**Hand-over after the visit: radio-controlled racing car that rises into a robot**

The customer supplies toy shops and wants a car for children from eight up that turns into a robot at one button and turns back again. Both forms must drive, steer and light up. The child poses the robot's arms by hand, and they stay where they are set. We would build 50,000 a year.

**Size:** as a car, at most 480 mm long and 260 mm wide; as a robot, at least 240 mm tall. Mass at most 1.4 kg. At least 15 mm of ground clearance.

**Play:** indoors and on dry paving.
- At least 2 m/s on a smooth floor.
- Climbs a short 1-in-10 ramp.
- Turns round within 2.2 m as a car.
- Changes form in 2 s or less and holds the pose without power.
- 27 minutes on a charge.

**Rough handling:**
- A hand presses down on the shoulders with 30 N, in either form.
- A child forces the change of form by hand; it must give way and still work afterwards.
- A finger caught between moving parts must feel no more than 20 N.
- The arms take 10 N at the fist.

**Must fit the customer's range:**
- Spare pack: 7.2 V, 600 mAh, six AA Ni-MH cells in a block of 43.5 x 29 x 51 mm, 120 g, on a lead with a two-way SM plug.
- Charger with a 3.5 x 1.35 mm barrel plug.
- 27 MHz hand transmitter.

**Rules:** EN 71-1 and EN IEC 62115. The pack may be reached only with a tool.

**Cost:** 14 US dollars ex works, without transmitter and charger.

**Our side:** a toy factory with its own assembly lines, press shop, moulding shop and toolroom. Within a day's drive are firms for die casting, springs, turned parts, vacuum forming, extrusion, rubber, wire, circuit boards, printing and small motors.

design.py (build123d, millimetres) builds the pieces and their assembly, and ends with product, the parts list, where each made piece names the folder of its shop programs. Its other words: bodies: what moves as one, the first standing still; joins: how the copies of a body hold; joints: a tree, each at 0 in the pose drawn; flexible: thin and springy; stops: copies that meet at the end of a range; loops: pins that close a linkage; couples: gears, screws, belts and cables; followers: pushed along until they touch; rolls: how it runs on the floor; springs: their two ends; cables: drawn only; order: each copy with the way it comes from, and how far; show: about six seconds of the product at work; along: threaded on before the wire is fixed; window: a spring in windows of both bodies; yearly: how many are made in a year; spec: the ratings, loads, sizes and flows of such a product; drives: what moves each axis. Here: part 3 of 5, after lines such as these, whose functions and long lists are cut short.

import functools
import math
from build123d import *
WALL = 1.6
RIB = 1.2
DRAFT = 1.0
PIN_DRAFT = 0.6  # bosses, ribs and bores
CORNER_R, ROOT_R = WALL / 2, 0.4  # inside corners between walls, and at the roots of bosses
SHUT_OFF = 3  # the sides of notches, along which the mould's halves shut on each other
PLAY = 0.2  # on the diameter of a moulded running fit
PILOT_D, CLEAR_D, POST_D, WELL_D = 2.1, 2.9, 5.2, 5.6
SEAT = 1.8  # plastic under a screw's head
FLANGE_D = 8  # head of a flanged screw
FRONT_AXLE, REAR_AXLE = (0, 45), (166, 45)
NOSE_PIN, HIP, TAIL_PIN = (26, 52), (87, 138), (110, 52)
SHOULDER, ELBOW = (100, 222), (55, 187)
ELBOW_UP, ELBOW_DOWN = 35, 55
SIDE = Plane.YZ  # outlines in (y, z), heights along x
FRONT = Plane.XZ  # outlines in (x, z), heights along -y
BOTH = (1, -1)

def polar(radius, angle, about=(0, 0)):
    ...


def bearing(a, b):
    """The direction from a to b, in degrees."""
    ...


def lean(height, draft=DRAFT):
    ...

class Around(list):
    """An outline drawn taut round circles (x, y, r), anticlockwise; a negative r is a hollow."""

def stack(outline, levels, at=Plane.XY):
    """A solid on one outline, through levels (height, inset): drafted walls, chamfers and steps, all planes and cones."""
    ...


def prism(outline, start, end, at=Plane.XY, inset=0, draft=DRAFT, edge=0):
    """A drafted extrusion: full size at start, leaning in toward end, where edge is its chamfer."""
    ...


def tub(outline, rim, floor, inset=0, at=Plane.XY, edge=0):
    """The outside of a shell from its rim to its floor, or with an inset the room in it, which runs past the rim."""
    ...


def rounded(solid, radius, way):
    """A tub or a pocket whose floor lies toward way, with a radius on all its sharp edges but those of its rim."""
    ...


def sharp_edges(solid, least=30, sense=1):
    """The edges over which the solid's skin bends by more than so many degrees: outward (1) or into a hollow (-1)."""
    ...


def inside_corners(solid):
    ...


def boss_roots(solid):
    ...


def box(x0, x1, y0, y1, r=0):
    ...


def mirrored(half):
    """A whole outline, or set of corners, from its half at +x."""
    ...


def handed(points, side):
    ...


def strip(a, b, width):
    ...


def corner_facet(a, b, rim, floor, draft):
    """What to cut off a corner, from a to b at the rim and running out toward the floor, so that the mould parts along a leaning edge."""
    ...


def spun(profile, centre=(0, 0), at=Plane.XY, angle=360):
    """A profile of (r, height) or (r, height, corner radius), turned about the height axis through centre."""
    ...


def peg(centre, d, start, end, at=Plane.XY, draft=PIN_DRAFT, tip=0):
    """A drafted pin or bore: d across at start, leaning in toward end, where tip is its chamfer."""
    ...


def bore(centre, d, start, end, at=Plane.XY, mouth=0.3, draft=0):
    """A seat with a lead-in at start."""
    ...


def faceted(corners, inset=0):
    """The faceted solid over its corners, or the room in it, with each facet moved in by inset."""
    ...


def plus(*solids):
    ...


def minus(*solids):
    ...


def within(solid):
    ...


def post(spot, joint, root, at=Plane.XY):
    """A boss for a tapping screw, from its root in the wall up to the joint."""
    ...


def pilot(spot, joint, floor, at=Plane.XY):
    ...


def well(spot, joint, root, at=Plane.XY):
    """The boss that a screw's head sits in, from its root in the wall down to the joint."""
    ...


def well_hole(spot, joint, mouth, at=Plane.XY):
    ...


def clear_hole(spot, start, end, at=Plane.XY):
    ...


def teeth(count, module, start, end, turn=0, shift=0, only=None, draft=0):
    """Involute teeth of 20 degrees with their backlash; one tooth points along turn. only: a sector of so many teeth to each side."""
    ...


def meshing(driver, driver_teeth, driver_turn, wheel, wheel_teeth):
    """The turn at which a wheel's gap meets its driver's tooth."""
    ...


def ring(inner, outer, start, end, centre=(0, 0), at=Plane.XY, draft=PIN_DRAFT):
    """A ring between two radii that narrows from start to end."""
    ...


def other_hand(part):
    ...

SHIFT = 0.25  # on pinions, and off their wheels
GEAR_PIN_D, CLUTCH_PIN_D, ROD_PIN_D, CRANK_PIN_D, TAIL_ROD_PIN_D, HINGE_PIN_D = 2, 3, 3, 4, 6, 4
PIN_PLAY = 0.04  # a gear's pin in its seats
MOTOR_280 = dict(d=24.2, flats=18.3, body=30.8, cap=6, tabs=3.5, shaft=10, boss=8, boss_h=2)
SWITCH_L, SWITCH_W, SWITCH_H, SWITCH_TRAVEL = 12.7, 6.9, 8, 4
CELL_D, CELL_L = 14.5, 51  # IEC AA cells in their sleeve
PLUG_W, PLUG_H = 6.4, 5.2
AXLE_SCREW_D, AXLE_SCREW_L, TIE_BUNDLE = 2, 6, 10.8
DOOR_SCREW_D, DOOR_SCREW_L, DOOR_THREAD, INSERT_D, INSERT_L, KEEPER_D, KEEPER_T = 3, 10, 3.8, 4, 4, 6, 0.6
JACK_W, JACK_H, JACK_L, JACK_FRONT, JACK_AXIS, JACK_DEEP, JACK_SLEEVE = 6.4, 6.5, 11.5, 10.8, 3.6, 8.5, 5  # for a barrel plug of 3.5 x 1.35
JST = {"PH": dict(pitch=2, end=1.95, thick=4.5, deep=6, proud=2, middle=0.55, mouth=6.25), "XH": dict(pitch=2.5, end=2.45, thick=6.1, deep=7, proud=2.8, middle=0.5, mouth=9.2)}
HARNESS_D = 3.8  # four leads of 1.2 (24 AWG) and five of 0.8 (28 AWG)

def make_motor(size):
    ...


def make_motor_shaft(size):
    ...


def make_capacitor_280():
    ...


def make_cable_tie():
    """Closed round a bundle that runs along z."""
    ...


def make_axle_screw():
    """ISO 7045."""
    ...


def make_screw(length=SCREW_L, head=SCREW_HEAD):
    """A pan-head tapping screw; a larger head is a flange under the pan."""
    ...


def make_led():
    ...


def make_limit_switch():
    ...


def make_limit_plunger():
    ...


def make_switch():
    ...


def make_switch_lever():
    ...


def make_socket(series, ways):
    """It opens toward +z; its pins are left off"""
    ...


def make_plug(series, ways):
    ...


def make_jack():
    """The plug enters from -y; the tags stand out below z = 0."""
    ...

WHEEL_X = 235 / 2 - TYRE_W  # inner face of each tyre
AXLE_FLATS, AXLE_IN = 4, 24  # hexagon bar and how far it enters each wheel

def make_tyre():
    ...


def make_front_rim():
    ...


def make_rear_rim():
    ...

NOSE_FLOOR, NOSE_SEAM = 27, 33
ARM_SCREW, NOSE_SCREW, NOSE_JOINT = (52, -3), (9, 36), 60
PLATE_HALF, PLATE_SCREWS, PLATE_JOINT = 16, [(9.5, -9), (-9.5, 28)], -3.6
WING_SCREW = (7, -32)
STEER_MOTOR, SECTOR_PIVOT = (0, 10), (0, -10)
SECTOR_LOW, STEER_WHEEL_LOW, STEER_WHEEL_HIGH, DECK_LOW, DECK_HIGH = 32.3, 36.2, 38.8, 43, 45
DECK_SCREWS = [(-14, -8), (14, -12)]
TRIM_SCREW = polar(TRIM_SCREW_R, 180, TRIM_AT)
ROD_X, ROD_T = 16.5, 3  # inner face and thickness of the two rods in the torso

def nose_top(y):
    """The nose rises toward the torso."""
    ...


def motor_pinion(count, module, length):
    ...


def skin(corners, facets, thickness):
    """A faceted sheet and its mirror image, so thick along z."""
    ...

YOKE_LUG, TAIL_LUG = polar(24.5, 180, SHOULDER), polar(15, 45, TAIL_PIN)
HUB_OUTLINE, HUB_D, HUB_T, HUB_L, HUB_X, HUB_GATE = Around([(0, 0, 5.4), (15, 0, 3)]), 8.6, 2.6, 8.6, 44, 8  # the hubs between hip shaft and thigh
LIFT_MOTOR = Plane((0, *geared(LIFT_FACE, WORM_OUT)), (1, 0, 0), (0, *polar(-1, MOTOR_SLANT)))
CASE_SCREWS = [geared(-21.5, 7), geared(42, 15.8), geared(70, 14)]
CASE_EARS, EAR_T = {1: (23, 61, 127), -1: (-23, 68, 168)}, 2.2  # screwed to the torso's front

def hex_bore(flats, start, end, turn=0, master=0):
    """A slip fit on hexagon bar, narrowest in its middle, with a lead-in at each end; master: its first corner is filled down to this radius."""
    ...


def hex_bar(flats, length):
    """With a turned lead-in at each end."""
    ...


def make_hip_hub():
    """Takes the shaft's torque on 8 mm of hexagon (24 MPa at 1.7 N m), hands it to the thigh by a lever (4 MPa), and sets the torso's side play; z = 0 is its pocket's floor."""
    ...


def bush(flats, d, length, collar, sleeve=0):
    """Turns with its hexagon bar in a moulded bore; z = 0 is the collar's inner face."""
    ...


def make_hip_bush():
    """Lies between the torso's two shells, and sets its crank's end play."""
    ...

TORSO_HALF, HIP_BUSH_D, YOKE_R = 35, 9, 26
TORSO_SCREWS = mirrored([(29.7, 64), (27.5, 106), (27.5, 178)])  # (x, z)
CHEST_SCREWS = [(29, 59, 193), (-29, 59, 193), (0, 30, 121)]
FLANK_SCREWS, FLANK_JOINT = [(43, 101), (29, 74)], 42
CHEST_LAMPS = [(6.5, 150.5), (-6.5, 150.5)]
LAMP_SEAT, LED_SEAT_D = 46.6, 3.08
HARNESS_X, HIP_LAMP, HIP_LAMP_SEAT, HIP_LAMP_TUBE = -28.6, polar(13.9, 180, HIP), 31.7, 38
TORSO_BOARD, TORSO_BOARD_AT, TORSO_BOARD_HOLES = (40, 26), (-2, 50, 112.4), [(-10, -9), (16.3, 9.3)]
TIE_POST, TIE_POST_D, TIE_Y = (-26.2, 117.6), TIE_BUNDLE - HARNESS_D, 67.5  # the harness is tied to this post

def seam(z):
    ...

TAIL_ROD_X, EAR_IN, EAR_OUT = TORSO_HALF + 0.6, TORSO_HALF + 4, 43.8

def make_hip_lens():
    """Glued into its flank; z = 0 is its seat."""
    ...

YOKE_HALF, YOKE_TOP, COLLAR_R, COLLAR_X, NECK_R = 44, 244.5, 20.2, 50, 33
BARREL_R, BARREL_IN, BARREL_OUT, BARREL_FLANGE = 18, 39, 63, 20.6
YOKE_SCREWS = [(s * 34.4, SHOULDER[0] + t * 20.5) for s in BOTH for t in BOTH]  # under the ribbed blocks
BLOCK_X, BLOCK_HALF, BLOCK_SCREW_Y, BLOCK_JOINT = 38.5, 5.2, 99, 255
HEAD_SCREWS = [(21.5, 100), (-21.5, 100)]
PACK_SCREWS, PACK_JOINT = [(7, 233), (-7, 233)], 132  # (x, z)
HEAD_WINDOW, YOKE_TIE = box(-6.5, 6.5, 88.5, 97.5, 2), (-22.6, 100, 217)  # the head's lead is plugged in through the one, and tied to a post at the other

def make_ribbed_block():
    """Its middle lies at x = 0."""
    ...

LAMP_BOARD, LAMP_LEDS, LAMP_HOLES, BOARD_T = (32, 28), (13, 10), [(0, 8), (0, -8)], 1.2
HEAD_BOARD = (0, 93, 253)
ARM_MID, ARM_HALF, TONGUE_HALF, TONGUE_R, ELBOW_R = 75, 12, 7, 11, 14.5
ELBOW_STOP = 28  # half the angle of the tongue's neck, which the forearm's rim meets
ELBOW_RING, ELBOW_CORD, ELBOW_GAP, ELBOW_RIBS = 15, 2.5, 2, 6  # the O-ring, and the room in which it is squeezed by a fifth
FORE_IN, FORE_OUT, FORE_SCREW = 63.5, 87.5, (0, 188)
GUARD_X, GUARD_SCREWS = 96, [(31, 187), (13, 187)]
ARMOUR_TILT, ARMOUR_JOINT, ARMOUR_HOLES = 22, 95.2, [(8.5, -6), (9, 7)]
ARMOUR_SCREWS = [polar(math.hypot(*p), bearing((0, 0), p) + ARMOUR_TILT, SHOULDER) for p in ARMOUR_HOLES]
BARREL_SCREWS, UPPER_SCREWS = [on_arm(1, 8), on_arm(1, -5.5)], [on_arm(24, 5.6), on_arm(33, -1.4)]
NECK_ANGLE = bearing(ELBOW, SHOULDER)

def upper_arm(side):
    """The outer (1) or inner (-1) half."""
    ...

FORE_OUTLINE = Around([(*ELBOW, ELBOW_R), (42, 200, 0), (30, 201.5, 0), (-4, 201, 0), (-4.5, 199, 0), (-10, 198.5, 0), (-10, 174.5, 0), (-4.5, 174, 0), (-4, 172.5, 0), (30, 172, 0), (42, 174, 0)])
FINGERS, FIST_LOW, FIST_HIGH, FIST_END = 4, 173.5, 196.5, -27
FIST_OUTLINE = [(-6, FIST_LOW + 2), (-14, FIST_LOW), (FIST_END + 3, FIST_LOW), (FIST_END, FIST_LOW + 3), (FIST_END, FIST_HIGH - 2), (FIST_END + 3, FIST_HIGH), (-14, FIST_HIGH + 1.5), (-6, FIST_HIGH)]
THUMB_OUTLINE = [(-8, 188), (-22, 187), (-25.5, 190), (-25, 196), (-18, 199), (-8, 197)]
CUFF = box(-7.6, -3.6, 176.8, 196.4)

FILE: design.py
@functools.cache
def forearm(side):
    """The outer (1) or inner (-1) half, with its part of the fist."""
    face, fist = (FORE_OUT, FORE_OUT) if side > 0 else (FORE_IN, 70)

    def body(inset):
        parts = [tub(FIST_OUTLINE, ARM_MID, fist, inset, SIDE, 1.5)] + [tub(THUMB_OUTLINE, ARM_MID, 65.5, inset, SIDE, 1.5)] * (side < 0)
        return tub(FORE_OUTLINE, ARM_MID, face, inset, SIDE, 2).fuse(*parts)

    with BuildPart() as half:
        plus(body(0))
        if side < 0:
            plus(ring(11, ELBOW_R - 0.3, FORE_IN + 2, FORE_IN - 2, ELBOW, SIDE, 5), peg(ELBOW, 15, FORE_IN + 0.5, FORE_IN - 1, SIDE, 20), prism(CUFF, FORE_IN + 0.5, FORE_IN - 0.7, SIDE, edge=0.5))
        minus(body(WALL))
        minus(prism([ELBOW, *[polar(32, a, ELBOW) for a in (NECK_ANGLE - ELBOW_DOWN - ELBOW_STOP, 0, 55, NECK_ANGLE + ELBOW_UP + ELBOW_STOP)]], ARM_MID - side, ARM_MID + side * (TONGUE_HALF + 0.4), SIDE, -0.3, SHUT_OFF))  # the upper arm swings here, between the two rims
        for k in range(1, FINGERS):
            z = FIST_LOW + k * (FIST_HIGH - FIST_LOW) / FINGERS
            minus(prism([(FIST_END - 1, z - 0.9), (FIST_END + 0.5, z), (FIST_END - 1, z + 0.9)], ARM_MID - side, fist + side, SIDE, draft=DRAFT * -1))
            if side < 0 and z < 187:
                minus(prism(box(FIST_END - 1, -12, z - 0.3, z + 0.3), fist + 0.5, fist - 1, SIDE, draft=-15))
        seat = ELBOW_RING / 2
        plus(*[prism(strip(*[polar(r, k * 360 / ELBOW_RIBS, ELBOW) for r in (2.2, seat + 1)], RIB), ARM_MID + side * (TONGUE_HALF + (ELBOW_GAP + 0.2 if side > 0 else 0.4)), face - side, SIDE, draft=-PIN_DRAFT) for k in range(ELBOW_RIBS)])
        if side > 0:
            plus(post(ELBOW, ARM_MID - TONGUE_HALF - 0.2, face - 1, SIDE), post(FORE_SCREW, ARM_MID, face - 1, SIDE))
            plus(ring(seat - 1.2, seat + 2.2, face - 1, ARM_MID + TONGUE_HALF + ELBOW_GAP, ELBOW, SIDE), ring(seat - 1.25, seat, face - 2, ARM_MID + TONGUE_HALF + 0.4, ELBOW, SIDE))  # seat and centre the O-ring
            minus(pilot(ELBOW, ARM_MID - TONGUE_HALF - 0.2, face - 3, SIDE), pilot(FORE_SCREW, ARM_MID, face - WALL, SIDE), *[clear_hole(p, face - 3, face + 1, SIDE) for p in GUARD_SCREWS])
        else:
            plus(well(ELBOW, ARM_MID - TONGUE_HALF - 0.2, face + 1, SIDE), well(FORE_SCREW, ARM_MID, face + 1, SIDE))
            plus(ring(seat + 0.5, seat + 2, face + 1, ARM_MID - TONGUE_HALF, ELBOW, SIDE))  # the O-ring presses the tongue on this
            minus(well_hole(ELBOW, ARM_MID - TONGUE_HALF - 0.2, 60, SIDE), well_hole(FORE_SCREW, ARM_MID, 60, SIDE))
    return half.part


GUARD_OUTLINE = [(-28.5, 171.5), (-5, 169.5, 60), (44, 167.5), (64, 169.5), (69, 188), (63, 210), (50, 213), (37, 213), (35.5, 210.5), (20, 209.5), (18.5, 207), (-4, 205.5, 60), (-22, 203.5), (-28.5, 199.5)]


@functools.cache
def make_guard_left():
    def body(inset):
        taper = prism([(70, -40), (88.4 - inset, -40), (GUARD_X - inset, -4), (GUARD_X + 5, 20), (GUARD_X + 5, 80), (70, 80)], 160, 220, draft=0)
        shell = tub(GUARD_OUTLINE, 78, GUARD_X, inset, SIDE, 3.5)
        return (rounded(shell, CORNER_R, (1, 0, 0)) if inset else shell) & taper

    scoop = [(92, -24, 172), (92, -24, 199), (90.4, -24, 172), (90.4, -24, 199), (94, 4, 171), (94, 4, 200), (101.6, 1, 172.6), (101.6, 1, 195.5), (101.2, -6, 173), (101.2, -6, 195.2)]
    with BuildPart() as guard:
        plus(body(0), faceted(scoop), prism([(12, 178), (56, 177), (62, 189), (58, 204), (18, 201), (12, 196)], GUARD_X - 0.5, GUARD_X + 1.6, SIDE, edge=1.2))
        plus(prism([(5, 172.8), (58, 172), (59, 175.4), (5, 176)], GUARD_X - 1.2, GUARD_X + 1.2, SIDE, edge=0.6))
        room = body(WALL).solid()
        minus(room.fillet(CORNER_R, [edge for edge in sharp_edges(room, 55) if edge.center().X > 88 and edge.center().Y < 0]))
        minus(prism(box(-30, -5.6, 176, 192.4), 90, 105, SIDE, draft=-3) - body(0), rounded(prism(box(-3.6, 0.4, 175, 193.5, 1.5), 90, 99.6, SIDE, draft=3), CORNER_R, (1, 0, 0)))
        minus(prism([(60, -40), (88.2, -40), (88.2, -9), (82.4, -3), (81, 24), (78.5, 32), (78.5, 46), (88.2, 50), (88.2, 80), (60, 80)], 160, 220, draft=0))  # its inner edge
        plus(prism(box(-10.6, -9.2, 175.4, 193), 93.5, 97.6, SIDE, draft=3))  # bar across the scoop
        plus(*[post(p, FORE_OUT, GUARD_X - 1, SIDE) for p in GUARD_SCREWS])
        fillet(boss_roots(guard.part), ROOT_R)
        minus(*[pilot(p, FORE_OUT, GUARD_X - 1, SIDE) for p in GUARD_SCREWS])
    return guard.part


ARMOUR_CAP = [(61.4, -8, -18), (67.4, -14, -18), (89, -11, -18), (97.6, -4, -18), (97.6, 17, -18), (92, 22.4, -18), (67.4, 23, -18), (61.4, 18, -18),
              (62.1, -7.4, 16), (67.8, -13.2, 18), (88.6, -10.2, 17.4), (97, -3.4, 12), (97, 16.4, 14), (91.6, 21.6, 18), (67.8, 22.2, 20), (62.1, 17.4, 20),
              (64.6, 8, 24.6), (68, 9.4, 26.4), (68, 16, 26), (91, 11, 23.6), (91, 16, 23.2), (94.6, -4.5, 18.4)]
ARMOUR_HORN = [(92.4, 1, 0), (92.7, 1.4, 17), (92.8, 14, 22.6), (92.8, 23, 21), (92.4, 25.4, 0), (104, 2.4, 0), (103.8, 2.6, 10), (104, 13, 21.8), (104, 23, 23.4), (107.4, 12, 19.6), (111.6, 23, 19), (112.8, 25, 1.5)]
ARMOUR_SPIKE = [(96, -2, 1.2), (96, 2.6, 1.2), (105.4, -1, 0.8), (105.4, 2.3, 0.8), (106.2, -0.4, -8), (106.2, 2, -8), (104.8, -0.8, -17.6), (104.8, 0.8, -17.6), (103, -0.9, -17.6), (103, 0.9, -17.6), (96, -2, -3), (96, 2.4, -3)]
ARMOUR_PAD = [(x, y, z) for y in (-2.6, 3.2) for x, z in ((96.4, -3), (98, -3), (97.7, -18), (96.4, -18))]  # gives the wall behind the spike its draft
ARMOUR_FIN = [(61.6, 17, 4.2), (64.4, 19, 4.2), (62.1, 17, 19.4), (64, 19, 19.4), (59.8, 29, 13), (61.9, 29.4, 13), (60, 28.8, 18.6), (61.7, 29.1, 18.6)]
HORN_WINDOW = [(5.2, 3), (22, 3.6), (20.4, 17.4), (13, 17), (5.2, 9.8)]


def horn_window():
    return prism(HORN_WINDOW, ARMOUR_JOINT + SEAT, 130, SIDE, draft=-1)


@functools.cache
def make_armour_left():
    inner = faceted([(x, y, z - 4 * (z < 0)) for x, y, z in ARMOUR_CAP], WALL)
    with BuildPart() as armour:
        plus(*[faceted(corners) for corners in (ARMOUR_CAP, ARMOUR_HORN, ARMOUR_SPIKE, ARMOUR_PAD, ARMOUR_FIN)])
        minus(inner, horn_window(), peg((0, 0), 2 * BARREL_R + 0.8, 55, 68, SIDE, 0) & prism(box(50, 66.6, -30, 30), 0, 30, draft=SHUT_OFF))
        minus(prism([(50, -30), (87.6 + lean(37.4, SHUT_OFF), -30), (87.6, 7.4), (85.6, 9.4), (50, 9.4)], 30, -12, FRONT, draft=0), prism([(-20, -11), (8, -19), (-20, -19)], 80, 110, SIDE, draft=0), prism(box(50, 69.5, -30, 30), -30, 4, draft=SHUT_OFF))  # open for the arm and its barrel; the sides lean as shut-offs
        minus(*[clear_hole(p, 93, 99, SIDE) for p in ARMOUR_HOLES], peg(ARMOUR_HOLES[0], WELL_D, ARMOUR_JOINT + SEAT, 100, SIDE, 0))
    return armour.part


def make_upper_arm_outer_left():
    return upper_arm(1)


def make_upper_arm_inner_left():
    return upper_arm(-1)


def make_forearm_outer_left():
    return forearm(1)


def make_forearm_inner_left():
    return forearm(-1)


def make_upper_arm_outer_right():
    return other_hand(upper_arm(1))


def make_upper_arm_inner_right():
    return other_hand(upper_arm(-1))


def make_forearm_outer_right():
    return other_hand(forearm(1))


def make_forearm_inner_right():
    return other_hand(forearm(-1))


def make_guard_right():
    return other_hand(make_guard_left())


def make_armour_right():
    return other_hand(make_armour_left())

# ---------------------------------------------------------------- thigh: outlines run from the hip toward the tail pin, and to its back
THIGH_L, THIGH_ANGLE, THIGH_HALF = math.dist(HIP, TAIL_PIN), bearing(HIP, TAIL_PIN), 46
THIGH = SIDE.location * Pos(*HIP) * Rot(0, 0, THIGH_ANGLE)
THIGH_START, THIGH_END, THIGH_BELLY, THIGH_BACK = 31, 79, -21.5, 21
THIGH_OUTLINE = [(THIGH_START, -13, 7), (48, THIGH_BELLY, 10), (THIGH_END, THIGH_BELLY, 4.6), (THIGH_END, THIGH_BACK), (THIGH_START, THIGH_BACK)]
THIGH_FACETS = [((THIGH_START, -10.3), (THIGH_START + 2.5, -14.25), 1.5), ((THIGH_END - 2.7, THIGH_BELLY), (THIGH_END, THIGH_BELLY + 2.7), 2)]  # on the belly's corners, with their draft
THIGH_SCREWS, BAY_HALF, BATTERY_AT = [(54, -15.2), (72.6, -15.2)], 26.3, (55, 4.5)
DOOR_SCREW, DOOR_EDGE, DOOR_SLIDE, DOOR_TOWER, TRUNNION = (-35, 52), 32, 3.3, 4.8, 7
DOOR = Plane((0, THIGH_BACK - 0.45, 0), (0, 0, 1), (0, 1, 0))  # on the thigh's back: outlines in (x, along)
SOCKET_AT = (63.5, -1.6, BAY_HALF + 0.2)
TAIL_FLANGE_X, THIGH_JOINT = 43.6, 27


def thigh_half(side):
    floor = side * (THIGH_HALF - WALL)
    cheek = Around([(THIGH_L, 0, 13), (THIGH_END - 2, THIGH_BACK - 0.8, 0), (22.5, THIGH_BACK - 0.8, 0), (29.6, 6, 0), (29.8, -3, 0), (THIGH_START, -12, 0), (THIGH_END - 2, THIGH_BELLY + 0.9, 0)])
    ear = Around([(0, 0, 11.2), (THIGH_START + 4, -10, 0), (THIGH_START + 4, 15, 0)])
    inside = tub(THIGH_OUTLINE, 0, side * THIGH_HALF, WALL / 2)
    with BuildPart() as half:
        plus(tub([(THIGH_START - 4, -11), THIGH_OUTLINE[1], (THIGH_END + 4, THIGH_BELLY), (THIGH_END + 4, THIGH_BACK), (THIGH_START - 4, THIGH_BACK)], 0, side * THIGH_HALF))
        within(prism(box(THIGH_START, THIGH_END, -30, 30), 0, side * THIGH_HALF, draft=-0.55))  # the ends lean out to the cheek
        minus(rounded(tub(THIGH_OUTLINE, 0, side * THIGH_HALF, WALL), CORNER_R, (0, 0, side)))
        plus(*[prism(box(u, u + 1.4, -30, v), side * x, side * THIGH_HALF, draft=-0.55) & inside for u in (41, 62.7) for v, x in ((1, BAY_HALF), (BATTERY_AT[1] - CELL_D - 0.5, 0))])  # locate the battery
        for u, v in THIGH_SCREWS * (side < 0):  # each screw's well runs into the wall
            r = WELL_D / 2 + RIB + lean(THIGH_JOINT, PIN_DRAFT)
            web = [(u + r, -30, 0)] if u < THIGH_END - 10 else [(90, -30, 0), (90, v + r, 0)]
            plus(prism(Around([(u, v, r), (u - r, -30, 0), *web]), 0, -THIGH_HALF, draft=-PIN_DRAFT) & inside.split(Plane.XY, Keep.BOTTOM))
        fillet([edge for edge in inside_corners(half.part) if edge.length > 30 and edge.center().Y < 0], 0.6)
        minus(*[corner_facet(a, b, 0, floor, draft) for a, b, draft in THIGH_FACETS])
        minus(prism(box(20, 36, 3.5, THIGH_BACK - WALL), 0, floor), prism(box(72, 90, -4, 30), -side, floor), prism(box(20, 90, 15, 30), -side, DOOR_EDGE if side > 0 else -BAY_HALF))  # ways for rod and harness; the battery's bay
        minus(*[prism(box(u0, u1, THIGH_BACK - 2.5, 30), floor, side * 20, draft=-SHUT_OFF) for u0, u1 in ((20, THIGH_START - 0.3), (72.7, 90))])  # the back wall's ends lean
        plus(prism(cheek, floor, side * THIGH_HALF, draft=0), prism(ear, side * (EAR_IN + 2.4), side * (THIGH_HALF - 0.7), draft=PIN_DRAFT))
        plus(ring(8.8, 10.8, side * (EAR_IN + 3), side * EAR_IN), prism(box(THIGH_START + 2, 84, 12, 13.4), side * EAR_IN, side * (THIGH_HALF - 1), draft=-PIN_DRAFT))  # keep the rod on its pins
        plus(peg((THIGH_L, 0), 11.4, side * (TORSO_HALF + 0.4), side * (THIGH_HALF - 1), draft=-PIN_DRAFT), peg((THIGH_L, 0), 20, floor - side * 1.4, side * (THIGH_HALF - 1), draft=-30))
        minus(stack(HUB_OUTLINE, [(side * (EAR_IN - 0.1), -0.5), (side * (EAR_IN + 2.3), -0.4), (side * (EAR_IN + 2.7), -0.06), (side * HUB_X, -0.04)]))  # the hub's pocket
        minus(bore((THIGH_L, 0), TRUNNION + PLAY + 0.2, side * (TORSO_HALF + 0.4), side * 47, draft=PIN_DRAFT))
        minus(peg((THIGH_L, 0), FLANGE_D + 0.6, side * (TAIL_FLANGE_X - 0.2), side * 47, draft=-DRAFT))
        minus(prism(Around([(34, 13, 1.4), (41, 13, 1.4)]), side * (THIGH_HALF - 0.6), side * 47, draft=0), prism(box(46, 76, 8, 8.8), side * (THIGH_HALF - 0.5), side * 47, draft=0))  # panel lines
        for spot in THIGH_SCREWS:
            if side > 0:
                plus(post(spot, THIGH_JOINT, THIGH_HALF - 1))
                minus(pilot(spot, THIGH_JOINT, THIGH_HALF - 2.5))
            else:
                plus(well(spot, THIGH_JOINT, 0))
                minus(well_hole(spot, THIGH_JOINT, -THIGH_HALF - 1))
    return half.part


def make_thigh_left():
    u, v, x = SOCKET_AT
    with BuildPart() as half:
        plus(thigh_half(1), prism(box(u, u + 2.2, -9, v + PLUG_W / 2 + 1.4), BAY_HALF, THIGH_HALF - 1, draft=-0.55))
        minus(prism(box(u - 1, u + 4, v - PLUG_W / 2 - 0.05, v + PLUG_W / 2 + 0.05), BAY_HALF - 1, x + PLUG_H, draft=0))  # the battery's socket is glued in here
    return half.part


def insert_hole():
    return bore(DOOR_SCREW, INSERT_D, -DOOR_TOWER, -DOOR_TOWER - INSERT_L - 0.5, DOOR, mouth=0.2)


def make_thigh_right():
    x, along = DOOR_SCREW
    seat = DOOR.origin.Y - DOOR_TOWER
    with BuildPart() as half:
        plus(thigh_half(-1), prism(box(62.7, 64.1, 0, 9), -BAY_HALF, 1 - THIGH_HALF, draft=-0.55))
        minus(prism(box(along - 5.2, along + 5.2, seat - 0.3, 30), 1 - BAY_HALF, x - 4.8 - DOOR_SLIDE, draft=DRAFT))  # the door's tower slides here
        minus(prism(box(along - 4.95, along + 4.95, THIGH_BACK - 2.5, 30), x - 4.8 - DOOR_SLIDE, 1 - BAY_HALF, draft=-SHUT_OFF))
        plus(prism(box(along - 3.7, along + 3.7, seat - INSERT_L - 0.1, seat - 0.12), x + 4, 1 - THIGH_HALF, draft=-0.55))
        minus(insert_hole(), prism(box(61, 66, 4.6 - HARNESS_D / 2 - 0.1, 4.6 + HARNESS_D / 2 + 0.1), 1 - BAY_HALF, -35, draft=PIN_DRAFT))  # the slot grips the harness
    return half.part


def make_battery_door():
    """Two hooks slide under the thigh's back, and two skirts close its ends. The screw's keeper sits in a hollow tower, into which the loosened screw draws back"""
    x, along = DOOR_SCREW
    with BuildPart() as door:
        plus(prism(box(-BAY_HALF - 3, DOOR_EDGE + 2, THIGH_START, THIGH_END - 0.6, 3), 0, WALL, draft=0), prism(box(x - 9, -BAY_HALF, along - 7, along + 7, 2), 0, WALL, draft=0))
        for u in (42, 64):
            minus(prism(box(DOOR_EDGE - 0.4, DOOR_EDGE + 3, u - 4.3, u + 4.3), -1, 3, draft=0))
            plus(prism([(DOOR_EDGE - 2.2, 0.1), (DOOR_EDGE - 0.4, 0.1), (DOOR_EDGE - 0.4, -1.9), (DOOR_EDGE + 2.4, -1.9), (DOOR_EDGE + 3, -2.4), (DOOR_EDGE + 3, -3), (DOOR_EDGE - 2.2, -3)], -u - 4, -u + 4, FRONT, draft=0))
        skirts = [(THIGH_START, BAY_HALF - 0.5, 16.6), (THIGH_END - 2, -0.6, 16.6), (THIGH_END - 2, BAY_HALF - 0.5, 3.4)]  # the lower one clears the tail rod's lug
        plus(*[prism(box(-BAY_HALF + DOOR_SLIDE + 0.5, end, u, u + 1.4), 0.1, -depth, draft=0.55) for u, end, depth in skirts])
        plus(*[prism(box(-20, 20, u, u + 1.4), WALL - 0.1, WALL + 0.5, draft=20) for u in (40, 44, 48)], peg(DOOR_SCREW, KEEPER_D + 2.8, 0.1, -DOOR_TOWER))
        minus(peg(DOOR_SCREW, DOOR_SCREW_D + 0.4, -1, 3, draft=0), spun([(0, 0), (KEEPER_D / 2 - 0.06, 0), (KEEPER_D / 2 - 0.06, -1), (KEEPER_D / 2 + 0.2, -DOOR_TOWER - 0.1), (0, -DOOR_TOWER - 0.1)], DOOR_SCREW))
    return door.part


# ---------------------------------------------------------------- rear chassis and drive
CHASSIS_HALF, CHASSIS_STEP, CHASSIS_LOW, CHASSIS_BACK = 41, 141, 24, 190
CHASSIS_OUTLINE = [(103, CHASSIS_LOW, 4), (CHASSIS_BACK - 0.3, CHASSIS_LOW, 6), (CHASSIS_BACK - 0.3, 76, 3), (162, 76, 10), (146, 72.2), (134, 68.6), (117, 62), (103, 56.5, 6)]
CHASSIS_SCREWS, CHASSIS_JOINT = [(110, 43.5), (127, 29.8), (183, 31), (183.9, 70.2)], 22
CHASSIS_TIES = [(95, 43.5), (127, 15), (200, 15), (200, 85)]  # each boss runs into the wall this way
STRUT_OUTLINE = [(164, 72), (CHASSIS_BACK - 1, 54), (199, 68), (201, 90), (205, 104), (205, 123), (186, 119.1), (184, 104), (180, 88)]  # the rear wing seats on its top
STRUT_T, STRUT_SCREW = 3.4, (195, 109)
AXLE_DRILL, AXLE_HOLE, AXLE_THREAD = 1.6, 6.5, 4.5
HOUSING_END, AXLE_BUSH_D, KNOB = 68.5, 7.6, (61, REAR_AXLE[0] + 2)
EXHAUST_SCREWS, EXHAUST_JOINT = [(22.5, 64), (-22.5, 64)], 199  # (x, z)
JACK_AT = (0.15, 112, CHASSIS_LOW + WALL + JACK_FRONT + 0.2)  # the charging socket, beside the switch
SWITCH_AT = (JACK_H + 0.4 + SWITCH_L / 2, JACK_AT[1], CHASSIS_LOW + WALL + SWITCH_H + 0.4)
DRIVE_MODULE, DRIVE_TEETH = 0.6, (10, 44, 12, 48)
DRIVE_GEAR = polar(DRIVE_MODULE * sum(DRIVE_TEETH[2:]) / 2, 180, REAR_AXLE)
DRIVE_MOTOR = polar(DRIVE_MODULE * sum(DRIVE_TEETH[:2]) / 2, 180, DRIVE_GEAR)
DRIVE_GEAR_TURN = meshing(REAR_AXLE, DRIVE_TEETH[3], 0, DRIVE_GEAR, DRIVE_TEETH[2])
DRIVE_PINION_TURN = meshing(DRIVE_GEAR, DRIVE_TEETH[1], DRIVE_GEAR_TURN, DRIVE_MOTOR, DRIVE_TEETH[0])
DRIVE_FACE, DRIVE_HALF, DRIVE_FRONT, DRIVE_BACK, DRIVE_HIGH, DRIVE_WALL = -11, 33, 117.5, 176, 10.6, 1.2
GEARS_IN, GEARS_OUT = -12, -27.6  # the gears' room
DRIVE_SCREWS = [(27.9, 141), (-3.5, 154.5), (22, 156)]
BOARD_SIZE, BOARD_AT, BOARD_HOLES = (48, 44), (8, 162, 63), [(18.3, 9.5), (-11, -18.5)]
AERIAL_PAD = (21.5, 19.5)  # on the receiver


def chassis_body(side, inset):
    body = tub(CHASSIS_OUTLINE, 0, side * CHASSIS_HALF, inset, SIDE, 1.5)
    body -= prism(box(90, CHASSIS_STEP + inset, 10, 90), side * (TORSO_HALF - inset), side * 50, SIDE, draft=-15)
    shaft = [(0, 30), (19.5 - inset, 30), (19 - inset, CHASSIS_HALF + 1.5 - 0.4 * inset), (14.5 - 0.4 * inset, 47 - inset), (9.5 - inset, 47 - inset), (8.6 - inset, 64 - inset), (0, 64 - inset)]
    return body + (spun([(r, side * x) for r, x in shaft], REAR_AXLE, SIDE) - prism(box(100, 200, 0, 100), 0, side * (CHASSIS_HALF - 3), SIDE, draft=0))

def chassis_half(side):
    ay, az = REAR_AXLE
    with BuildPart() as half:
        plus(chassis_body(side, 0), prism(STRUT_OUTLINE, side * (CHASSIS_HALF - STRUT_T), side * CHASSIS_HALF, SIDE, edge=0.8))
        plus(peg(REAR_AXLE, AXLE_BUSH_D + 4, side * 63, side * HOUSING_END, SIDE), peg((side * KNOB[0], KNOB[1]), 5, az + 5, az + 14, draft=3, tip=0.6))
        plus(faceted([(side * x, y, az + 6.5 + t * w) for t in BOTH for x, y, w in ((38, 143, 1.5), (38, ay, 1.5), (KNOB[0], ay - 6, 1.2), (KNOB[0], ay, 1.2))]))  # radius arm
        pad = prism([(160, 50), (CHASSIS_BACK - 0.3, 50), CHASSIS_OUTLINE[2], (160, 76)], 0, side * (CHASSIS_HALF - STRUT_T), SIDE, draft=-0.55)
        plus(pad & prism(box(165.4, 200, 52.1, 90), 0, side * CHASSIS_HALF, SIDE, draft=SHUT_OFF))  # the wall under the strut leans the other way
        minus(chassis_body(side, WALL))
        inside = chassis_body(side, WALL / 2)
        frame = box(DRIVE_FRONT - 0.4, DRIVE_BACK + 0.4, az - DRIVE_HIGH - 0.3, az + DRIVE_HIGH + 0.3)
        plus((prism(frame, side * 29.5, side * 47, SIDE, -RIB, -PIN_DRAFT) - prism(frame, side * 29, side * 48, SIDE, draft=PIN_DRAFT)) & inside)  # locates the gearbox
        x, y, z = SWITCH_AT
        if side > 0:  # switch and charging socket slide into one channel
            channel = lambda top: box(y - SWITCH_W / 2 - 0.3, y + SWITCH_W / 2 + 0.3, CHASSIS_LOW, top + 0.3)
            high = JACK_AT[2] + JACK_L - JACK_FRONT
            room = prism(channel(z), -1, 41, SIDE, draft=0.55).fuse(prism(channel(high), -1, x - SWITCH_L / 2, SIDE, draft=0.55), prism(box(y - 1.8, y + 1.8, z - 1, high + 3), -1, 41, SIDE, draft=0.55))
            plus((prism(channel(high), 0, 40, SIDE, -RIB, -0.55) - room) & inside, prism(box(y - 0.6, y + 0.6, CHASSIS_LOW + 1, z - 2), x + SWITCH_L / 2 + 0.1, 34, SIDE, draft=-0.55))
            minus(prism(box(y - 2.8, y + 2.8, CHASSIS_LOW - 1.6, CHASSIS_LOW + 3.4), -1, x + 4.5, SIDE, draft=SHUT_OFF))
        else:  # two ribs shut them in
            plus(*[prism(box(y + t * 1.8, y + t * 2.9, CHASSIS_LOW + 1, z - 4), 0, -34, SIDE, draft=-0.55) for t in BOTH])
        plus(peg(TAIL_PIN, TRUNNION + 0.1, side * (TORSO_HALF - 0.5), side * TAIL_FLANGE_X, SIDE, tip=0.3), peg(TAIL_PIN, 16, side * (TORSO_HALF - 2.9), side * (TORSO_HALF - 1), SIDE, -DRAFT) & inside)
        minus(pilot(TAIL_PIN, side * TAIL_FLANGE_X, side * 33.5, SIDE), bore(REAR_AXLE, AXLE_BUSH_D + PLAY, side * HOUSING_END, side * 60, SIDE, draft=PIN_DRAFT))
        plus(post(STRUT_SCREW, side * (CHASSIS_HALF - 7.5), side * (CHASSIS_HALF - 1), SIDE), post((side * EXHAUST_SCREWS[0][0], EXHAUST_SCREWS[0][1]), -EXHAUST_JOINT, 1 - CHASSIS_BACK, FRONT))
        minus(pilot(STRUT_SCREW, side * CHASSIS_HALF, side * 32, SIDE), pilot((side * EXHAUST_SCREWS[0][0], EXHAUST_SCREWS[0][1]), -EXHAUST_JOINT, -CHASSIS_BACK, FRONT))
        minus(prism(box(CHASSIS_BACK - 3, CHASSIS_BACK + 1, 61, 65), -side, side * 2, SIDE))  # way to the exhaust's lamps
        minus(prism(box(99, 114 if side > 0 else 121, 52.8, 66), -side, side * 32, SIDE, draft=SHUT_OFF))  # way for harness and supply
        for spot, toward in zip(CHASSIS_SCREWS, CHASSIS_TIES):
            tie = lambda r: box(*[v for a, b in zip(spot, toward) for v in (min(a - r, b), max(a + r, b))], r - 0.1)
            if side > 0:
                plus(post(spot, CHASSIS_JOINT, 45, SIDE) & inside, *[prism(tie(1.8), CHASSIS_JOINT, 45, SIDE, draft=-0.55) & inside] * (spot in CHASSIS_SCREWS[1::2]))
                minus(pilot(spot, CHASSIS_JOINT, (TORSO_HALF if spot[0] < CHASSIS_STEP else CHASSIS_HALF) - 2, SIDE))
            else:
                plus(peg(spot, WELL_D + 2, CHASSIS_JOINT, -1, SIDE, -0.55) & chassis_body(1, WALL + 0.15), prism(tie(WELL_D / 2 + 1.3), 0, -45, SIDE, draft=-0.55) & inside.split(SIDE, Keep.BOTTOM))
                minus(well_hole(spot, CHASSIS_JOINT, -45, SIDE))
    return half.part


def make_chassis_left():
    with BuildPart() as half:
        plus(chassis_half(1), prism(Around([(*TAIL_LUG, 3.1), (116, 58.6, 0), (126, 62, 0)]), TORSO_HALF, 0, SIDE, draft=-0.55) - chassis_body(1, WALL / 2))
        plus(peg(TAIL_LUG, TAIL_ROD_PIN_D, TORSO_HALF - 5, TAIL_ROD_X + ROD_T + 0.2, SIDE, 0, 0.3))
        minus(peg(TAIL_LUG, 2.6, TAIL_ROD_X + ROD_T + 1, TORSO_HALF - 3.4, SIDE))
    return half.part


def make_chassis_right():
    return chassis_half(-1)


def make_rear_axle():
    """Tapped in both ends for the wheels' screws"""
    end = WHEEL_X + AXLE_IN
    hole = [(0, 0), (AXLE_SCREW_D / 2, 0), (AXLE_SCREW_D / 2, AXLE_THREAD), (AXLE_DRILL / 2, AXLE_THREAD), (AXLE_DRILL / 2, AXLE_HOLE - 0.5), (0, AXLE_HOLE)]
    with BuildPart() as axle:
        plus(hex_bar(AXLE_FLATS, 2 * end))
        minus(*[spun([(r, s * (end - depth)) for r, depth in hole]) for s in BOTH])
    return axle.part


def make_axle_bush():
    return bush(AXLE_FLATS, AXLE_BUSH_D, 6, 1.5)


def drive_case(side):
    """The upper (1) or lower (-1) half, parted through motor, gear pin and axle"""
    my, az = DRIVE_MOTOR[0], REAR_AXLE[1]
    way, radius, floor = (0, 0, side), DRIVE_WALL / 2, az + side * (DRIVE_HIGH - DRIVE_WALL)
    left, right, front, back = DRIVE_WALL - DRIVE_HALF, DRIVE_HALF - DRIVE_WALL, DRIVE_FRONT + DRIVE_WALL, DRIVE_BACK - DRIVE_WALL
    face, end, pin = DRIVE_FACE - 0.15, DRIVE_FACE + MOTOR_280["body"] + 0.15, DRIVE_GEAR[0]

    def bulge(inset):
        slab = prism(box(GEARS_OUT - 0.2 - DRIVE_WALL, GEARS_IN - 0.4 + DRIVE_WALL, 120, 190), az, az + side * 25, inset=inset, draft=PIN_DRAFT)
        drum = (slab & prism(Around([(*REAR_AXLE, 16.9), (*DRIVE_GEAR, 15.6)]), -40, 0, SIDE, inset, 0)).solid()
        return drum.fillet(radius + DRIVE_WALL - inset, [e for e in drum.edges() if side * (e.center().Z - az) > 1 and abs((e % 0.5).X) < 0.5])

    bays = [[(left, front), (GEARS_IN - 0.4, front), (GEARS_IN - 0.4, back), (GEARS_OUT - 0.2, back), (GEARS_OUT - 0.2, 140), (GEARS_OUT - 2.6, 140), (GEARS_OUT - 2.6, back), (left, back)],
            box(face, end, front, my + 12.4),
            [(end + DRIVE_WALL, front), (right, front), (right, back), (face, back), (face, pin + 1.9), (face + 3.3, pin + 1.9), (face + 3.3, my + 13.6), (end + DRIVE_WALL, my + 13.6)]]  # gears; motor; screws, round the seat of the gear's pin
    with BuildPart() as case:
        plus(rounded(tub(box(-DRIVE_HALF, DRIVE_HALF, DRIVE_FRONT, DRIVE_BACK, 2), az, az + side * DRIVE_HIGH), radius + DRIVE_WALL, way), bulge(0))
        fillet(inside_corners(case.part), radius)
        minus(bulge(DRIVE_WALL), *[rounded(prism([(x, y, 0.75) for x, y, *_ in bay], az, floor, draft=PIN_DRAFT), radius, way) for bay in bays])
        minus(peg(DRIVE_MOTOR, MOTOR_280["boss"] + 0.1, -14, 0, SIDE, 0), prism(box(18, 24, my - 9.2, my + 9.2), az - side, az + side * 4.2))
        minus(peg(DRIVE_GEAR, GEAR_PIN_D + PIN_PLAY, GEARS_OUT - 1.6, GEARS_OUT + 18.6, SIDE, 0), peg(REAR_AXLE, 7 + PLAY, GEARS_OUT - 3, -9, SIDE, 0), peg(REAR_AXLE, 6, -40, 40, SIDE, 0))
        if side > 0:
            plus(*[well(p, az, az + DRIVE_HIGH - 1) for p in DRIVE_SCREWS], *[post((BOARD_AT[0] + x, BOARD_AT[1] + y), BOARD_AT[2], az + DRIVE_HIGH - 0.5) for x, y in BOARD_HOLES])
            fillet([root for root in boss_roots(case.part) if root.arc_center.Y < DRIVE_BACK - 5], ROOT_R)
            minus(*[well_hole(p, az, az + 12) for p in DRIVE_SCREWS], *[pilot((BOARD_AT[0] + x, BOARD_AT[1] + y), BOARD_AT[2], az + DRIVE_HIGH - 0.8) for x, y in BOARD_HOLES])
            minus(*[prism(box(x, x + 2.6, my - 6, my + 6, 1.2), az + 8, az + 12, draft=0) for x in (-6, -0.5, 5, 10.5)], peg((24.5, my), 4, az + 8, az + 12, draft=0))  # vents; the motor's leads
        else:
            plus(*[post(p, az, az - DRIVE_HIGH + 1) for p in DRIVE_SCREWS])
            fillet(boss_roots(case.part), ROOT_R)
            minus(*[pilot(p, az, az - DRIVE_HIGH + DRIVE_WALL) for p in DRIVE_SCREWS])
    return case.part


def make_drive_case_upper():
    return drive_case(1)


def make_drive_case_lower():
    return drive_case(-1)


def make_drive_pinion():
    return motor_pinion(DRIVE_TEETH[0], DRIVE_MODULE, 5.6)


def make_drive_gear():
    with BuildPart() as gear:
        plus(teeth(DRIVE_TEETH[1], DRIVE_MODULE, -19.2, -15.4, 0, -SHIFT), teeth(DRIVE_TEETH[2], DRIVE_MODULE, GEARS_OUT + 0.3, -19.2, 0, SHIFT), peg((0, 0), 4.8, -15.5, GEARS_IN - 0.8, draft=0))
        minus(ring(3, 10.8, -15.3, -17.2, draft=DRAFT), peg((0, 0), GEAR_PIN_D + 0.1, -20, -12, draft=-PIN_DRAFT), peg((0, 0), GEAR_PIN_D + 0.1, -20, -28, draft=-PIN_DRAFT))
    return gear.part


def make_axle_gear():
    with BuildPart() as gear:
        plus(teeth(DRIVE_TEETH[3], DRIVE_MODULE, GEARS_OUT + 0.6, -20.6, 0, -SHIFT))
        minus(peg((0, 0), 23.6, -20.5, -24.6, draft=DRAFT))
        plus(peg((0, 0), 8, -25, GEARS_IN - 0.8), peg((0, 0), 7, -14, -10, draft=0, tip=0.3), peg((0, 0), 7, -25, GEARS_OUT - 2.6, draft=0, tip=0.3))
        minus(hex_bore(AXLE_FLATS, GEARS_OUT - 2.7, -9.9))
    return gear.part


# ---------------------------------------------------------------- rear wing and exhaust
TAIL_WING = dict(a0=(0, 170, 118), a1=(53, 170, 118), b0=(0, 219, 128), b1=(58.9, 219, 128))
FIN = [(60, 227.5, 130), (75, 232, 166), (63.5, 196, 144), (52.6, 166, 118.6)]
SKIRT = [(52.6, 166, 118.6), (60, 227.5, 130), (59.8, 226, 118), (52, 160, 116)]


def make_rear_wing():
    y, z = STRUT_SCREW
    with BuildPart() as wing:
        plus(skin(TAIL_WING, ["a0 a1 b1 b0"], 2))
        minus(prism(box(-34, 34, 175, 186, 1), 110, 130, draft=0))
        for s in BOTH:
            plus(faceted([(s * (px + t * 1.1), py, pz) for px, py, pz in FIN for t in BOTH]))
            plus(faceted([(s * (px + t * (1.1 if k < 2 else 0.8)), py, pz) for k, (px, py, pz) in enumerate(SKIRT) for t in BOTH]))
            plus(prism(box(s * (CHASSIS_HALF + 0.16), s * (CHASSIS_HALF + 2.6), y - 8, y + 12), z - 7, 126, draft=-0.52) - prism([(160, 115), (230, 129.3), (230, 140), (160, 140)], -60, 60, SIDE, draft=0))
            minus(well_hole(STRUT_SCREW, s * CHASSIS_HALF, s * 46, SIDE))
    return wing.part


COWL_OUTLINE = mirrored([(16, 34, 4), (31, 48, 8), (31, 84, 10), (18, 100, 10)])
COWL_FRONT, COWL_BACK, NOZZLE_END, EXHAUST_Z = CHASSIS_BACK + WALL, 220, 236, 64
NOZZLES = [(s * LAMP_LEDS[0], EXHAUST_Z + t * LAMP_LEDS[1]) for s in BOTH for t in BOTH]
EXHAUST_BOARD_Y = 211


def cowl(inset):
    return stack(COWL_OUTLINE, [(-COWL_FRONT + bool(inset), inset), (-COWL_BACK + 11, inset + 0.8), (-COWL_BACK + inset, inset + 5 - 0.6 * inset)], FRONT)


def make_exhaust():
    with BuildPart() as exhaust:
        plus(cowl(0), *[peg(p, 17, -COWL_BACK + 2, -NOZZLE_END, FRONT, 9) for p in NOZZLES])
        fillet(boss_roots(exhaust.part), CORNER_R)
        plus(prism(mirrored([(25, 84), (24.2, 86), (0, 86.6)]) , -COWL_BACK + 2, -COWL_BACK - 7, FRONT, draft=2))  # hood over the nozzles
        for s in BOTH:
            vent = handed([(4, 87.5), (19, 87.5), (15, 95.5), (6, 96.5)], s)
            plus(prism(vent, -COWL_BACK + 6, -COWL_BACK - 3, FRONT, draft=3))
            minus(prism(vent, -COWL_BACK - 3.1, -COWL_BACK, FRONT, inset=1.8, draft=3))
            plus(*[faceted([(s * x, y, z + t * w) for t in BOTH for x, y, w in ((17, COWL_BACK - 1, 0.75), (25.6, COWL_BACK - 1, 0.75), (17.5, NOZZLE_END - 4, 0.55))]) for z in (EXHAUST_Z - LAMP_LEDS[1], EXHAUST_Z + LAMP_LEDS[1])])
        minus(rounded(cowl(WALL), CORNER_R, (0, 1, 0)), *[spun([(0, -COWL_BACK + 3), (7, -COWL_BACK + 3), (4.4, -NOZZLE_END + 1.4), (4.1, -NOZZLE_END + 1.4), (4.1, -NOZZLE_END - 1), (0, -NOZZLE_END - 1)], p, FRONT) for p in NOZZLES])
        spots = [(x, EXHAUST_Z + z) for x, z in LAMP_HOLES]
        plus(*[well(p, -EXHAUST_JOINT, -230, FRONT) & cowl(WALL / 2) for p in EXHAUST_SCREWS], *[post(p, -EXHAUST_BOARD_Y, -COWL_BACK + 1, FRONT) for p in spots])
        minus(*[well_hole(p, -EXHAUST_JOINT, -COWL_BACK - 0.5, FRONT) for p in EXHAUST_SCREWS], *[pilot(p, -EXHAUST_BOARD_Y, -COWL_BACK + 1.4, FRONT) for p in spots])
    return exhaust.part


def make_exhaust_back():
    with BuildPart() as plate:
        plus(prism(COWL_OUTLINE, -COWL_FRONT, -CHASSIS_BACK, FRONT, draft=0), prism(COWL_OUTLINE, -COWL_FRONT + 0.1, -COWL_FRONT - 1.5, FRONT, WALL + 0.2, 0))
        minus(prism(COWL_OUTLINE, -COWL_FRONT, -COWL_FRONT - 2, FRONT, WALL + 1.4, 0), *[peg(p, POST_D + 0.6, -185, -196, FRONT, 0) for p in EXHAUST_SCREWS], prism(box(-14, 14, 48, 78, 5), -185, -196, FRONT, draft=0))
    return plate.part


def make_exhaust_lens():
    """Four light guides on one plate, caught between the cowl and its lamp board."""
    seat = COWL_BACK - WALL - 0.1
    with BuildPart() as lens:
        plus(prism(box(-17.5, 17.5, EXHAUST_Z - 14.5, EXHAUST_Z + 14.5, 4), -seat + 1.5, -seat, FRONT, draft=0))
        plus(*[spun([(0, -seat + 1), (4.2, -seat + 1), (3.9, -NOZZLE_END - 0.8, 2), (0, -NOZZLE_END - 0.8)], p, FRONT) for p in NOZZLES])
        plus(*[peg((s * 8, EXHAUST_Z), 2.6, -seat + 1, -EXHAUST_BOARD_Y - 0.1, FRONT) for s in BOTH])
        minus(*[peg(p, 5.4, -seat + 2, -NOZZLE_END + 1, FRONT, DRAFT) for p in NOZZLES], *[peg((x, EXHAUST_Z + z), POST_D + 0.5, -seat + 2, -seat - 1, FRONT, 0) for x, z in LAMP_HOLES])
    return lens.part


def board(size, holes):
    with BuildPart() as laminate:
        with BuildSketch():
            RectangleRounded(*size, 2)
            with Locations(*holes):
                Circle(CLEAR_D / 2, mode=Mode.SUBTRACT)
        extrude(amount=BOARD_T)
    return laminate.part


def make_lamp_board():
    return board(LAMP_BOARD, LAMP_HOLES)


def make_torso_board():
    return board(TORSO_BOARD, TORSO_BOARD_HOLES)


def make_receiver():
    return board(BOARD_SIZE, BOARD_HOLES)

# ---------------------------------------------------------------- where the pieces sit
def placed(spot, height=0, turn=0, at=Plane.XY):
    return Location(at) * Pos(*spot, height) * Rot(0, 0, turn)


def facing(spot, height, way, at=Plane.XY):
    """A piece whose z points up (1) or down (-1) the heights of that plane."""
    return placed(spot, height, 0, at) * Rot(0 if way > 0 else 180, 0, 0)


def sunk(spots, joint, way, at=Plane.XY):
    """Screws whose heads lie a seat's thickness off the joint."""
    return [facing(p, joint + way * SEAT, way, at) for p in spots]


def rod_place(start, end, x):
    return placed(start, x, bearing(start, end), SIDE)


def pair(spot):
    return [(s * spot[0], spot[1]) for s in BOTH]


STEER_MOTOR_AT = facing(STEER_MOTOR, DECK_HIGH, -1)
DRIVE_MOTOR_AT = facing(DRIVE_MOTOR, DRIVE_FACE, -1, SIDE)
HEAD_BOARD_AT = Pos(*HEAD_BOARD)
EXHAUST_BOARD_AT = facing((0, EXHAUST_Z), BOARD_T - EXHAUST_BOARD_Y, -1, FRONT)
POWER_SWITCH_AT = facing(SWITCH_AT[:2], SWITCH_AT[2], -1)
JACK_PLACE = placed(JACK_AT[1:], JACK_AT[0], 0, SIDE)
LED_PLACES = [facing(p, -LAMP_SEAT - 1, 1, FRONT) for p in CHEST_LAMPS] + [facing(HIP_LAMP, s * (HIP_LAMP_SEAT - 1), s, SIDE) for s in BOTH]
TORSO_BOARD_PLACE = facing(TORSO_BOARD_AT[::2], -TORSO_BOARD_AT[1], -1, FRONT)
TIES = [placed(polar(HARNESS_D / 2 + 0.02, -15, TIE_POST), -TIE_Y, 90, FRONT), placed(polar(1.26, 180, NOSE_SCREW), 47, 90), placed(polar(0.6, -90, YOKE_TIE), YOKE_TIE[2], 90)]  # each lies against its post
DOOR_AT = THIGH * Location(DOOR)
HANDS = {"left": 1, "right": -1}

# The sockets: board, series, lying (S) or standing (B), the middle of its pins, its turn, and what its pins carry from 1 up
BOARDS = {"Receiver-1": Pos(*BOARD_AT), "Torso board-1": TORSO_BOARD_PLACE, "Lamp board-1": HEAD_BOARD_AT, "Lamp board-2": EXHAUST_BOARD_AT}
HARNESS, LAMP_PAIR = "LAMP+ LAMP- ROBOT CAR GND LIFT1 LIFT2 STEER2 STEER1", "LAMP+ LAMP-"
SOCKETS = {
    "supply": ("Receiver-1", "XH", "S", (-14.3, 8.5), 270, "BAT GND"),
    "drive motor": ("Receiver-1", "XH", "S", (14.3, 0.2), 90, "DRIVE1 - DRIVE2"),  # three ways, the middle one empty: the supply's plug cannot take its place
    "harness start": ("Receiver-1", "PH", "S", (-17.25, -7), 270, HARNESS),
    "exhaust start": ("Receiver-1", "PH", "S", (17.25, -10), 90, LAMP_PAIR),
    "harness end": ("Torso board-1", "PH", "B", (-17.5, -2), 90, HARNESS),
    "lift motor": ("Torso board-1", "PH", "B", (9.2, 9.2), 0, "LIFT1 LIFT2"),
    "steering motor": ("Torso board-1", "PH", "S", (2, 6.25), 180, "STEER1 STEER2"),
    "limits": ("Torso board-1", "PH", "B", (-8, 9.2), 0, "ROBOT GND CAR GND"),
    "single lamps": ("Torso board-1", "PH", "B", (7, -0.5), 0, "HIP1 LAMP- CHEST1 LAMP- CHEST2 LAMP- HIP2 LAMP-"),
    "head start": ("Torso board-1", "PH", "B", (-9, -0.5), 0, LAMP_PAIR),
    "head end": ("Lamp board-1", "PH", "B", (0, 0), 0, LAMP_PAIR),
    "exhaust end": ("Lamp board-2", "PH", "B", (0, 0), 0, LAMP_PAIR),
}


def socket_place(use):
    """Its mouth is toward +z and its pin 1 toward -x. A lamp board has its socket on the back."""
    board_name, series, kind, spot, turn, _ = SOCKETS[use]
    size = JST[series]
    foot = BOARDS[board_name] * (Pos(*spot) * Rot(0, 180, 0) if "Lamp" in board_name else Pos(*spot, BOARD_T)) * Rot(0, 0, turn)
    return foot * (Pos(0, -size["middle"]) if kind == "B" else Pos(0, size["deep"] - size["mouth"], size["thick"] / 2) * Rot(90, 0, 0))


def socket_type(use):
    _, series, kind, _, _, nets = SOCKETS[use]
    return f"Socket {kind}{len(nets.split())}B-{series}"


def plug_type(use):
    return f"Plug {SOCKETS[use][1]}{len(SOCKETS[use][5].split())}"


def places_of(piece):
    return [socket_place(use) for use in SOCKETS if piece in (socket_type(use), plug_type(use))]


def copy_of(type_of, use):
    return f"{type_of(use)}-{[u for u in SOCKETS if type_of(u) == type_of(use)].index(use) + 1}"


SCREWS = {
    "wishbones": sunk(pair(ARM_SCREW), NOSE_SEAM + 5, 1),
    "nose": sunk(pair(NOSE_SCREW), NOSE_JOINT, -1),
    "nose plate": [place for p in PLATE_SCREWS for place in sunk([p], nose_top(p[1]) + PLATE_JOINT, -1)],
    "front wing": sunk(pair(WING_SCREW), NOSE_FLOOR + SEAT, -1),
    "trim": [facing(TRIM_SCREW, NOSE_FLOOR - WALL, -1)],
    "deck": sunk(DECK_SCREWS, DECK_LOW, 1),
    "lift case": sunk(CASE_SCREWS, 0, -1, SIDE),
    "ears": [facing((x, z), -y - EAR_T, -1, FRONT) for x, y, z in CASE_EARS.values()],
    "torso board": [facing(p, BOARD_T, 1, TORSO_BOARD_PLACE) for p in TORSO_BOARD_HOLES],
    "torso": [place for x, z in TORSO_SCREWS for place in sunk([(x, z)], 1.2 - seam(z), -1, FRONT)],
    "chest": [place for x, y, z in CHEST_SCREWS for place in sunk([(x, z)], -y, 1, FRONT)],
    "yoke": sunk(YOKE_SCREWS, SHOULDER[1], 1),
    "blocks": sunk(pair((BLOCK_X, BLOCK_SCREW_Y)), BLOCK_JOINT, 1),
    "head": [facing(p, YOKE_TOP - WALL, -1) for p in HEAD_SCREWS],
    "head board": [facing(p, BOARD_T, 1, HEAD_BOARD_AT) for p in LAMP_HOLES],
    "back pack": sunk(PACK_SCREWS, -PACK_JOINT, -1, FRONT),
    "thigh": sunk(THIGH_SCREWS, THIGH_JOINT, -1, THIGH),
    "chassis": sunk(CHASSIS_SCREWS, CHASSIS_JOINT, -1, SIDE),
    "exhaust": sunk(EXHAUST_SCREWS, -EXHAUST_JOINT, -1, FRONT),
    "exhaust board": [facing(p, 0, -1, EXHAUST_BOARD_AT) for p in LAMP_HOLES],
    "drive case": sunk(DRIVE_SCREWS, REAR_AXLE[1], 1),
    "receiver": [facing(p, BOARD_T, 1, Pos(*BOARD_AT)) for p in BOARD_HOLES],
}
for hand, s in HANDS.items():
    SCREWS |= {
        f"{hand} flank": sunk(FLANK_SCREWS, s * FLANK_JOINT, s, SIDE),
        f"{hand} strut": sunk([STRUT_SCREW], s * CHASSIS_HALF, s, SIDE),
        f"{hand} barrel": [facing(p, s * (BARREL_OUT + WALL), s, SIDE) for p in BARREL_SCREWS],
        f"{hand} armour": sunk(ARMOUR_SCREWS, s * ARMOUR_JOINT, s, SIDE),
        f"{hand} upper arm": sunk(UPPER_SCREWS, s * ARM_MID, -s, SIDE),
        f"{hand} guard": [facing(p, s * (FORE_OUT - WALL), -s, SIDE) for p in GUARD_SCREWS],
        f"{hand} forearm": sunk([ELBOW], s * (ARM_MID - TONGUE_HALF - 0.2), -s, SIDE) + sunk([FORE_SCREW], s * ARM_MID, -s, SIDE),
    }


def screws(*groups):
    """The copies of the tapping screw in these groups."""
    owners = [group for group, places in SCREWS.items() for _ in places]
    return [f"Screw-{k}" for k, owner in enumerate(owners, 1) if owner in groups]


if __name__ == "__main__":
    tyre, front_rim, rear_rim, hip_bush, axle_bush = make_tyre(), make_front_rim(), make_rear_rim(), make_hip_bush(), make_axle_bush()
    hip_hub, hip_lens, ribbed_block, lamp_board, led = make_hip_hub(), make_hip_lens(), make_ribbed_block(), make_lamp_board(), make_led()
    screw, flanged_screw, axle_screw, capacitor_280, cable_tie = make_screw(), make_screw(head=FLANGE_D), make_axle_screw(), make_capacitor_280(), make_cable_tie()
    motor_280, shaft_280, limit_switch, limit_plunger = make_motor(MOTOR_280), make_motor_shaft(MOTOR_280), make_limit_switch(), make_limit_plunger()
    assembly = Compound(children=[
        Location() * make_chassis_left(),  # Chassis left-1
        Location() * make_chassis_right(),  # Chassis right-1
        Location() * make_rear_wing(),  # Rear wing-1
        Location() * make_exhaust(),  # Exhaust-1
        Location() * make_exhaust_back(),  # Exhaust back-1
        Location() * make_exhaust_lens(),  # Exhaust lens-1
        Location() * make_drive_case_upper(),  # Drive case upper-1
        Location() * make_drive_case_lower(),  # Drive case lower-1
        Pos(*BOARD_AT) * make_receiver(),  # Receiver-1
        POWER_SWITCH_AT * make_switch(),  # Power switch-1
        POWER_SWITCH_AT * make_switch_lever(),  # Switch lever-1
        JACK_PLACE * make_jack(),  # Charging socket-1
        *[place * make_socket("XH", 2) for place in places_of("Socket S2B-XH")],  # Socket S2B-XH
        *[place * make_socket("XH", 3) for place in places_of("Socket S3B-XH")],  # Socket S3B-XH
        *[place * make_socket("PH", 2) for place in places_of("Socket S2B-PH")],  # Socket S2B-PH
        *[place * make_socket("PH", 9) for place in places_of("Socket S9B-PH")],  # Socket S9B-PH
        *[place * make_socket("PH", 2) for place in places_of("Socket B2B-PH")],  # Socket B2B-PH
        *[place * make_socket("PH", 4) for place in places_of("Socket B4B-PH")],  # Socket B4B-PH
        *[place * make_socket("PH", 8) for place in places_of("Socket B8B-PH")],  # Socket B8B-PH
        *[place * make_socket("PH", 9) for place in places_of("Socket B9B-PH")],  # Socket B9B-PH
        *[place * make_plug("XH", 2) for place in places_of("Plug XH2")],  # Plug XH2
        *[place * make_plug("XH", 3) for place in places_of("Plug XH3")],  # Plug XH3
        *[place * make_plug("PH", 2) for place in places_of("Plug PH2")],  # Plug PH2
        *[place * make_plug("PH", 4) for place in places_of("Plug PH4")],  # Plug PH4
        *[place * make_plug("PH", 8) for place in places_of("Plug PH8")],  # Plug PH8
        *[place * make_plug("PH", 9) for place in places_of("Plug PH9")],  # Plug PH9
        *[place * motor_280 for place in (DRIVE_MOTOR_AT, Location(LIFT_MOTOR))],  # Motor 280
        *[place * shaft_280 for place in (DRIVE_MOTOR_AT, Location(LIFT_MOTOR))],  # Rotor 280
        *[place * capacitor_280 for place in (DRIVE_MOTOR_AT, Location(LIFT_MOTOR))],  # Capacitor 280
        placed(DRIVE_MOTOR, DRIVE_FACE - 9.2, DRIVE_PINION_TURN, SIDE) * make_drive_pinion(),  # Drive pinion-1
        placed(DRIVE_GEAR, 0, DRIVE_GEAR_TURN, SIDE) * make_drive_gear(),  # Drive gear-1
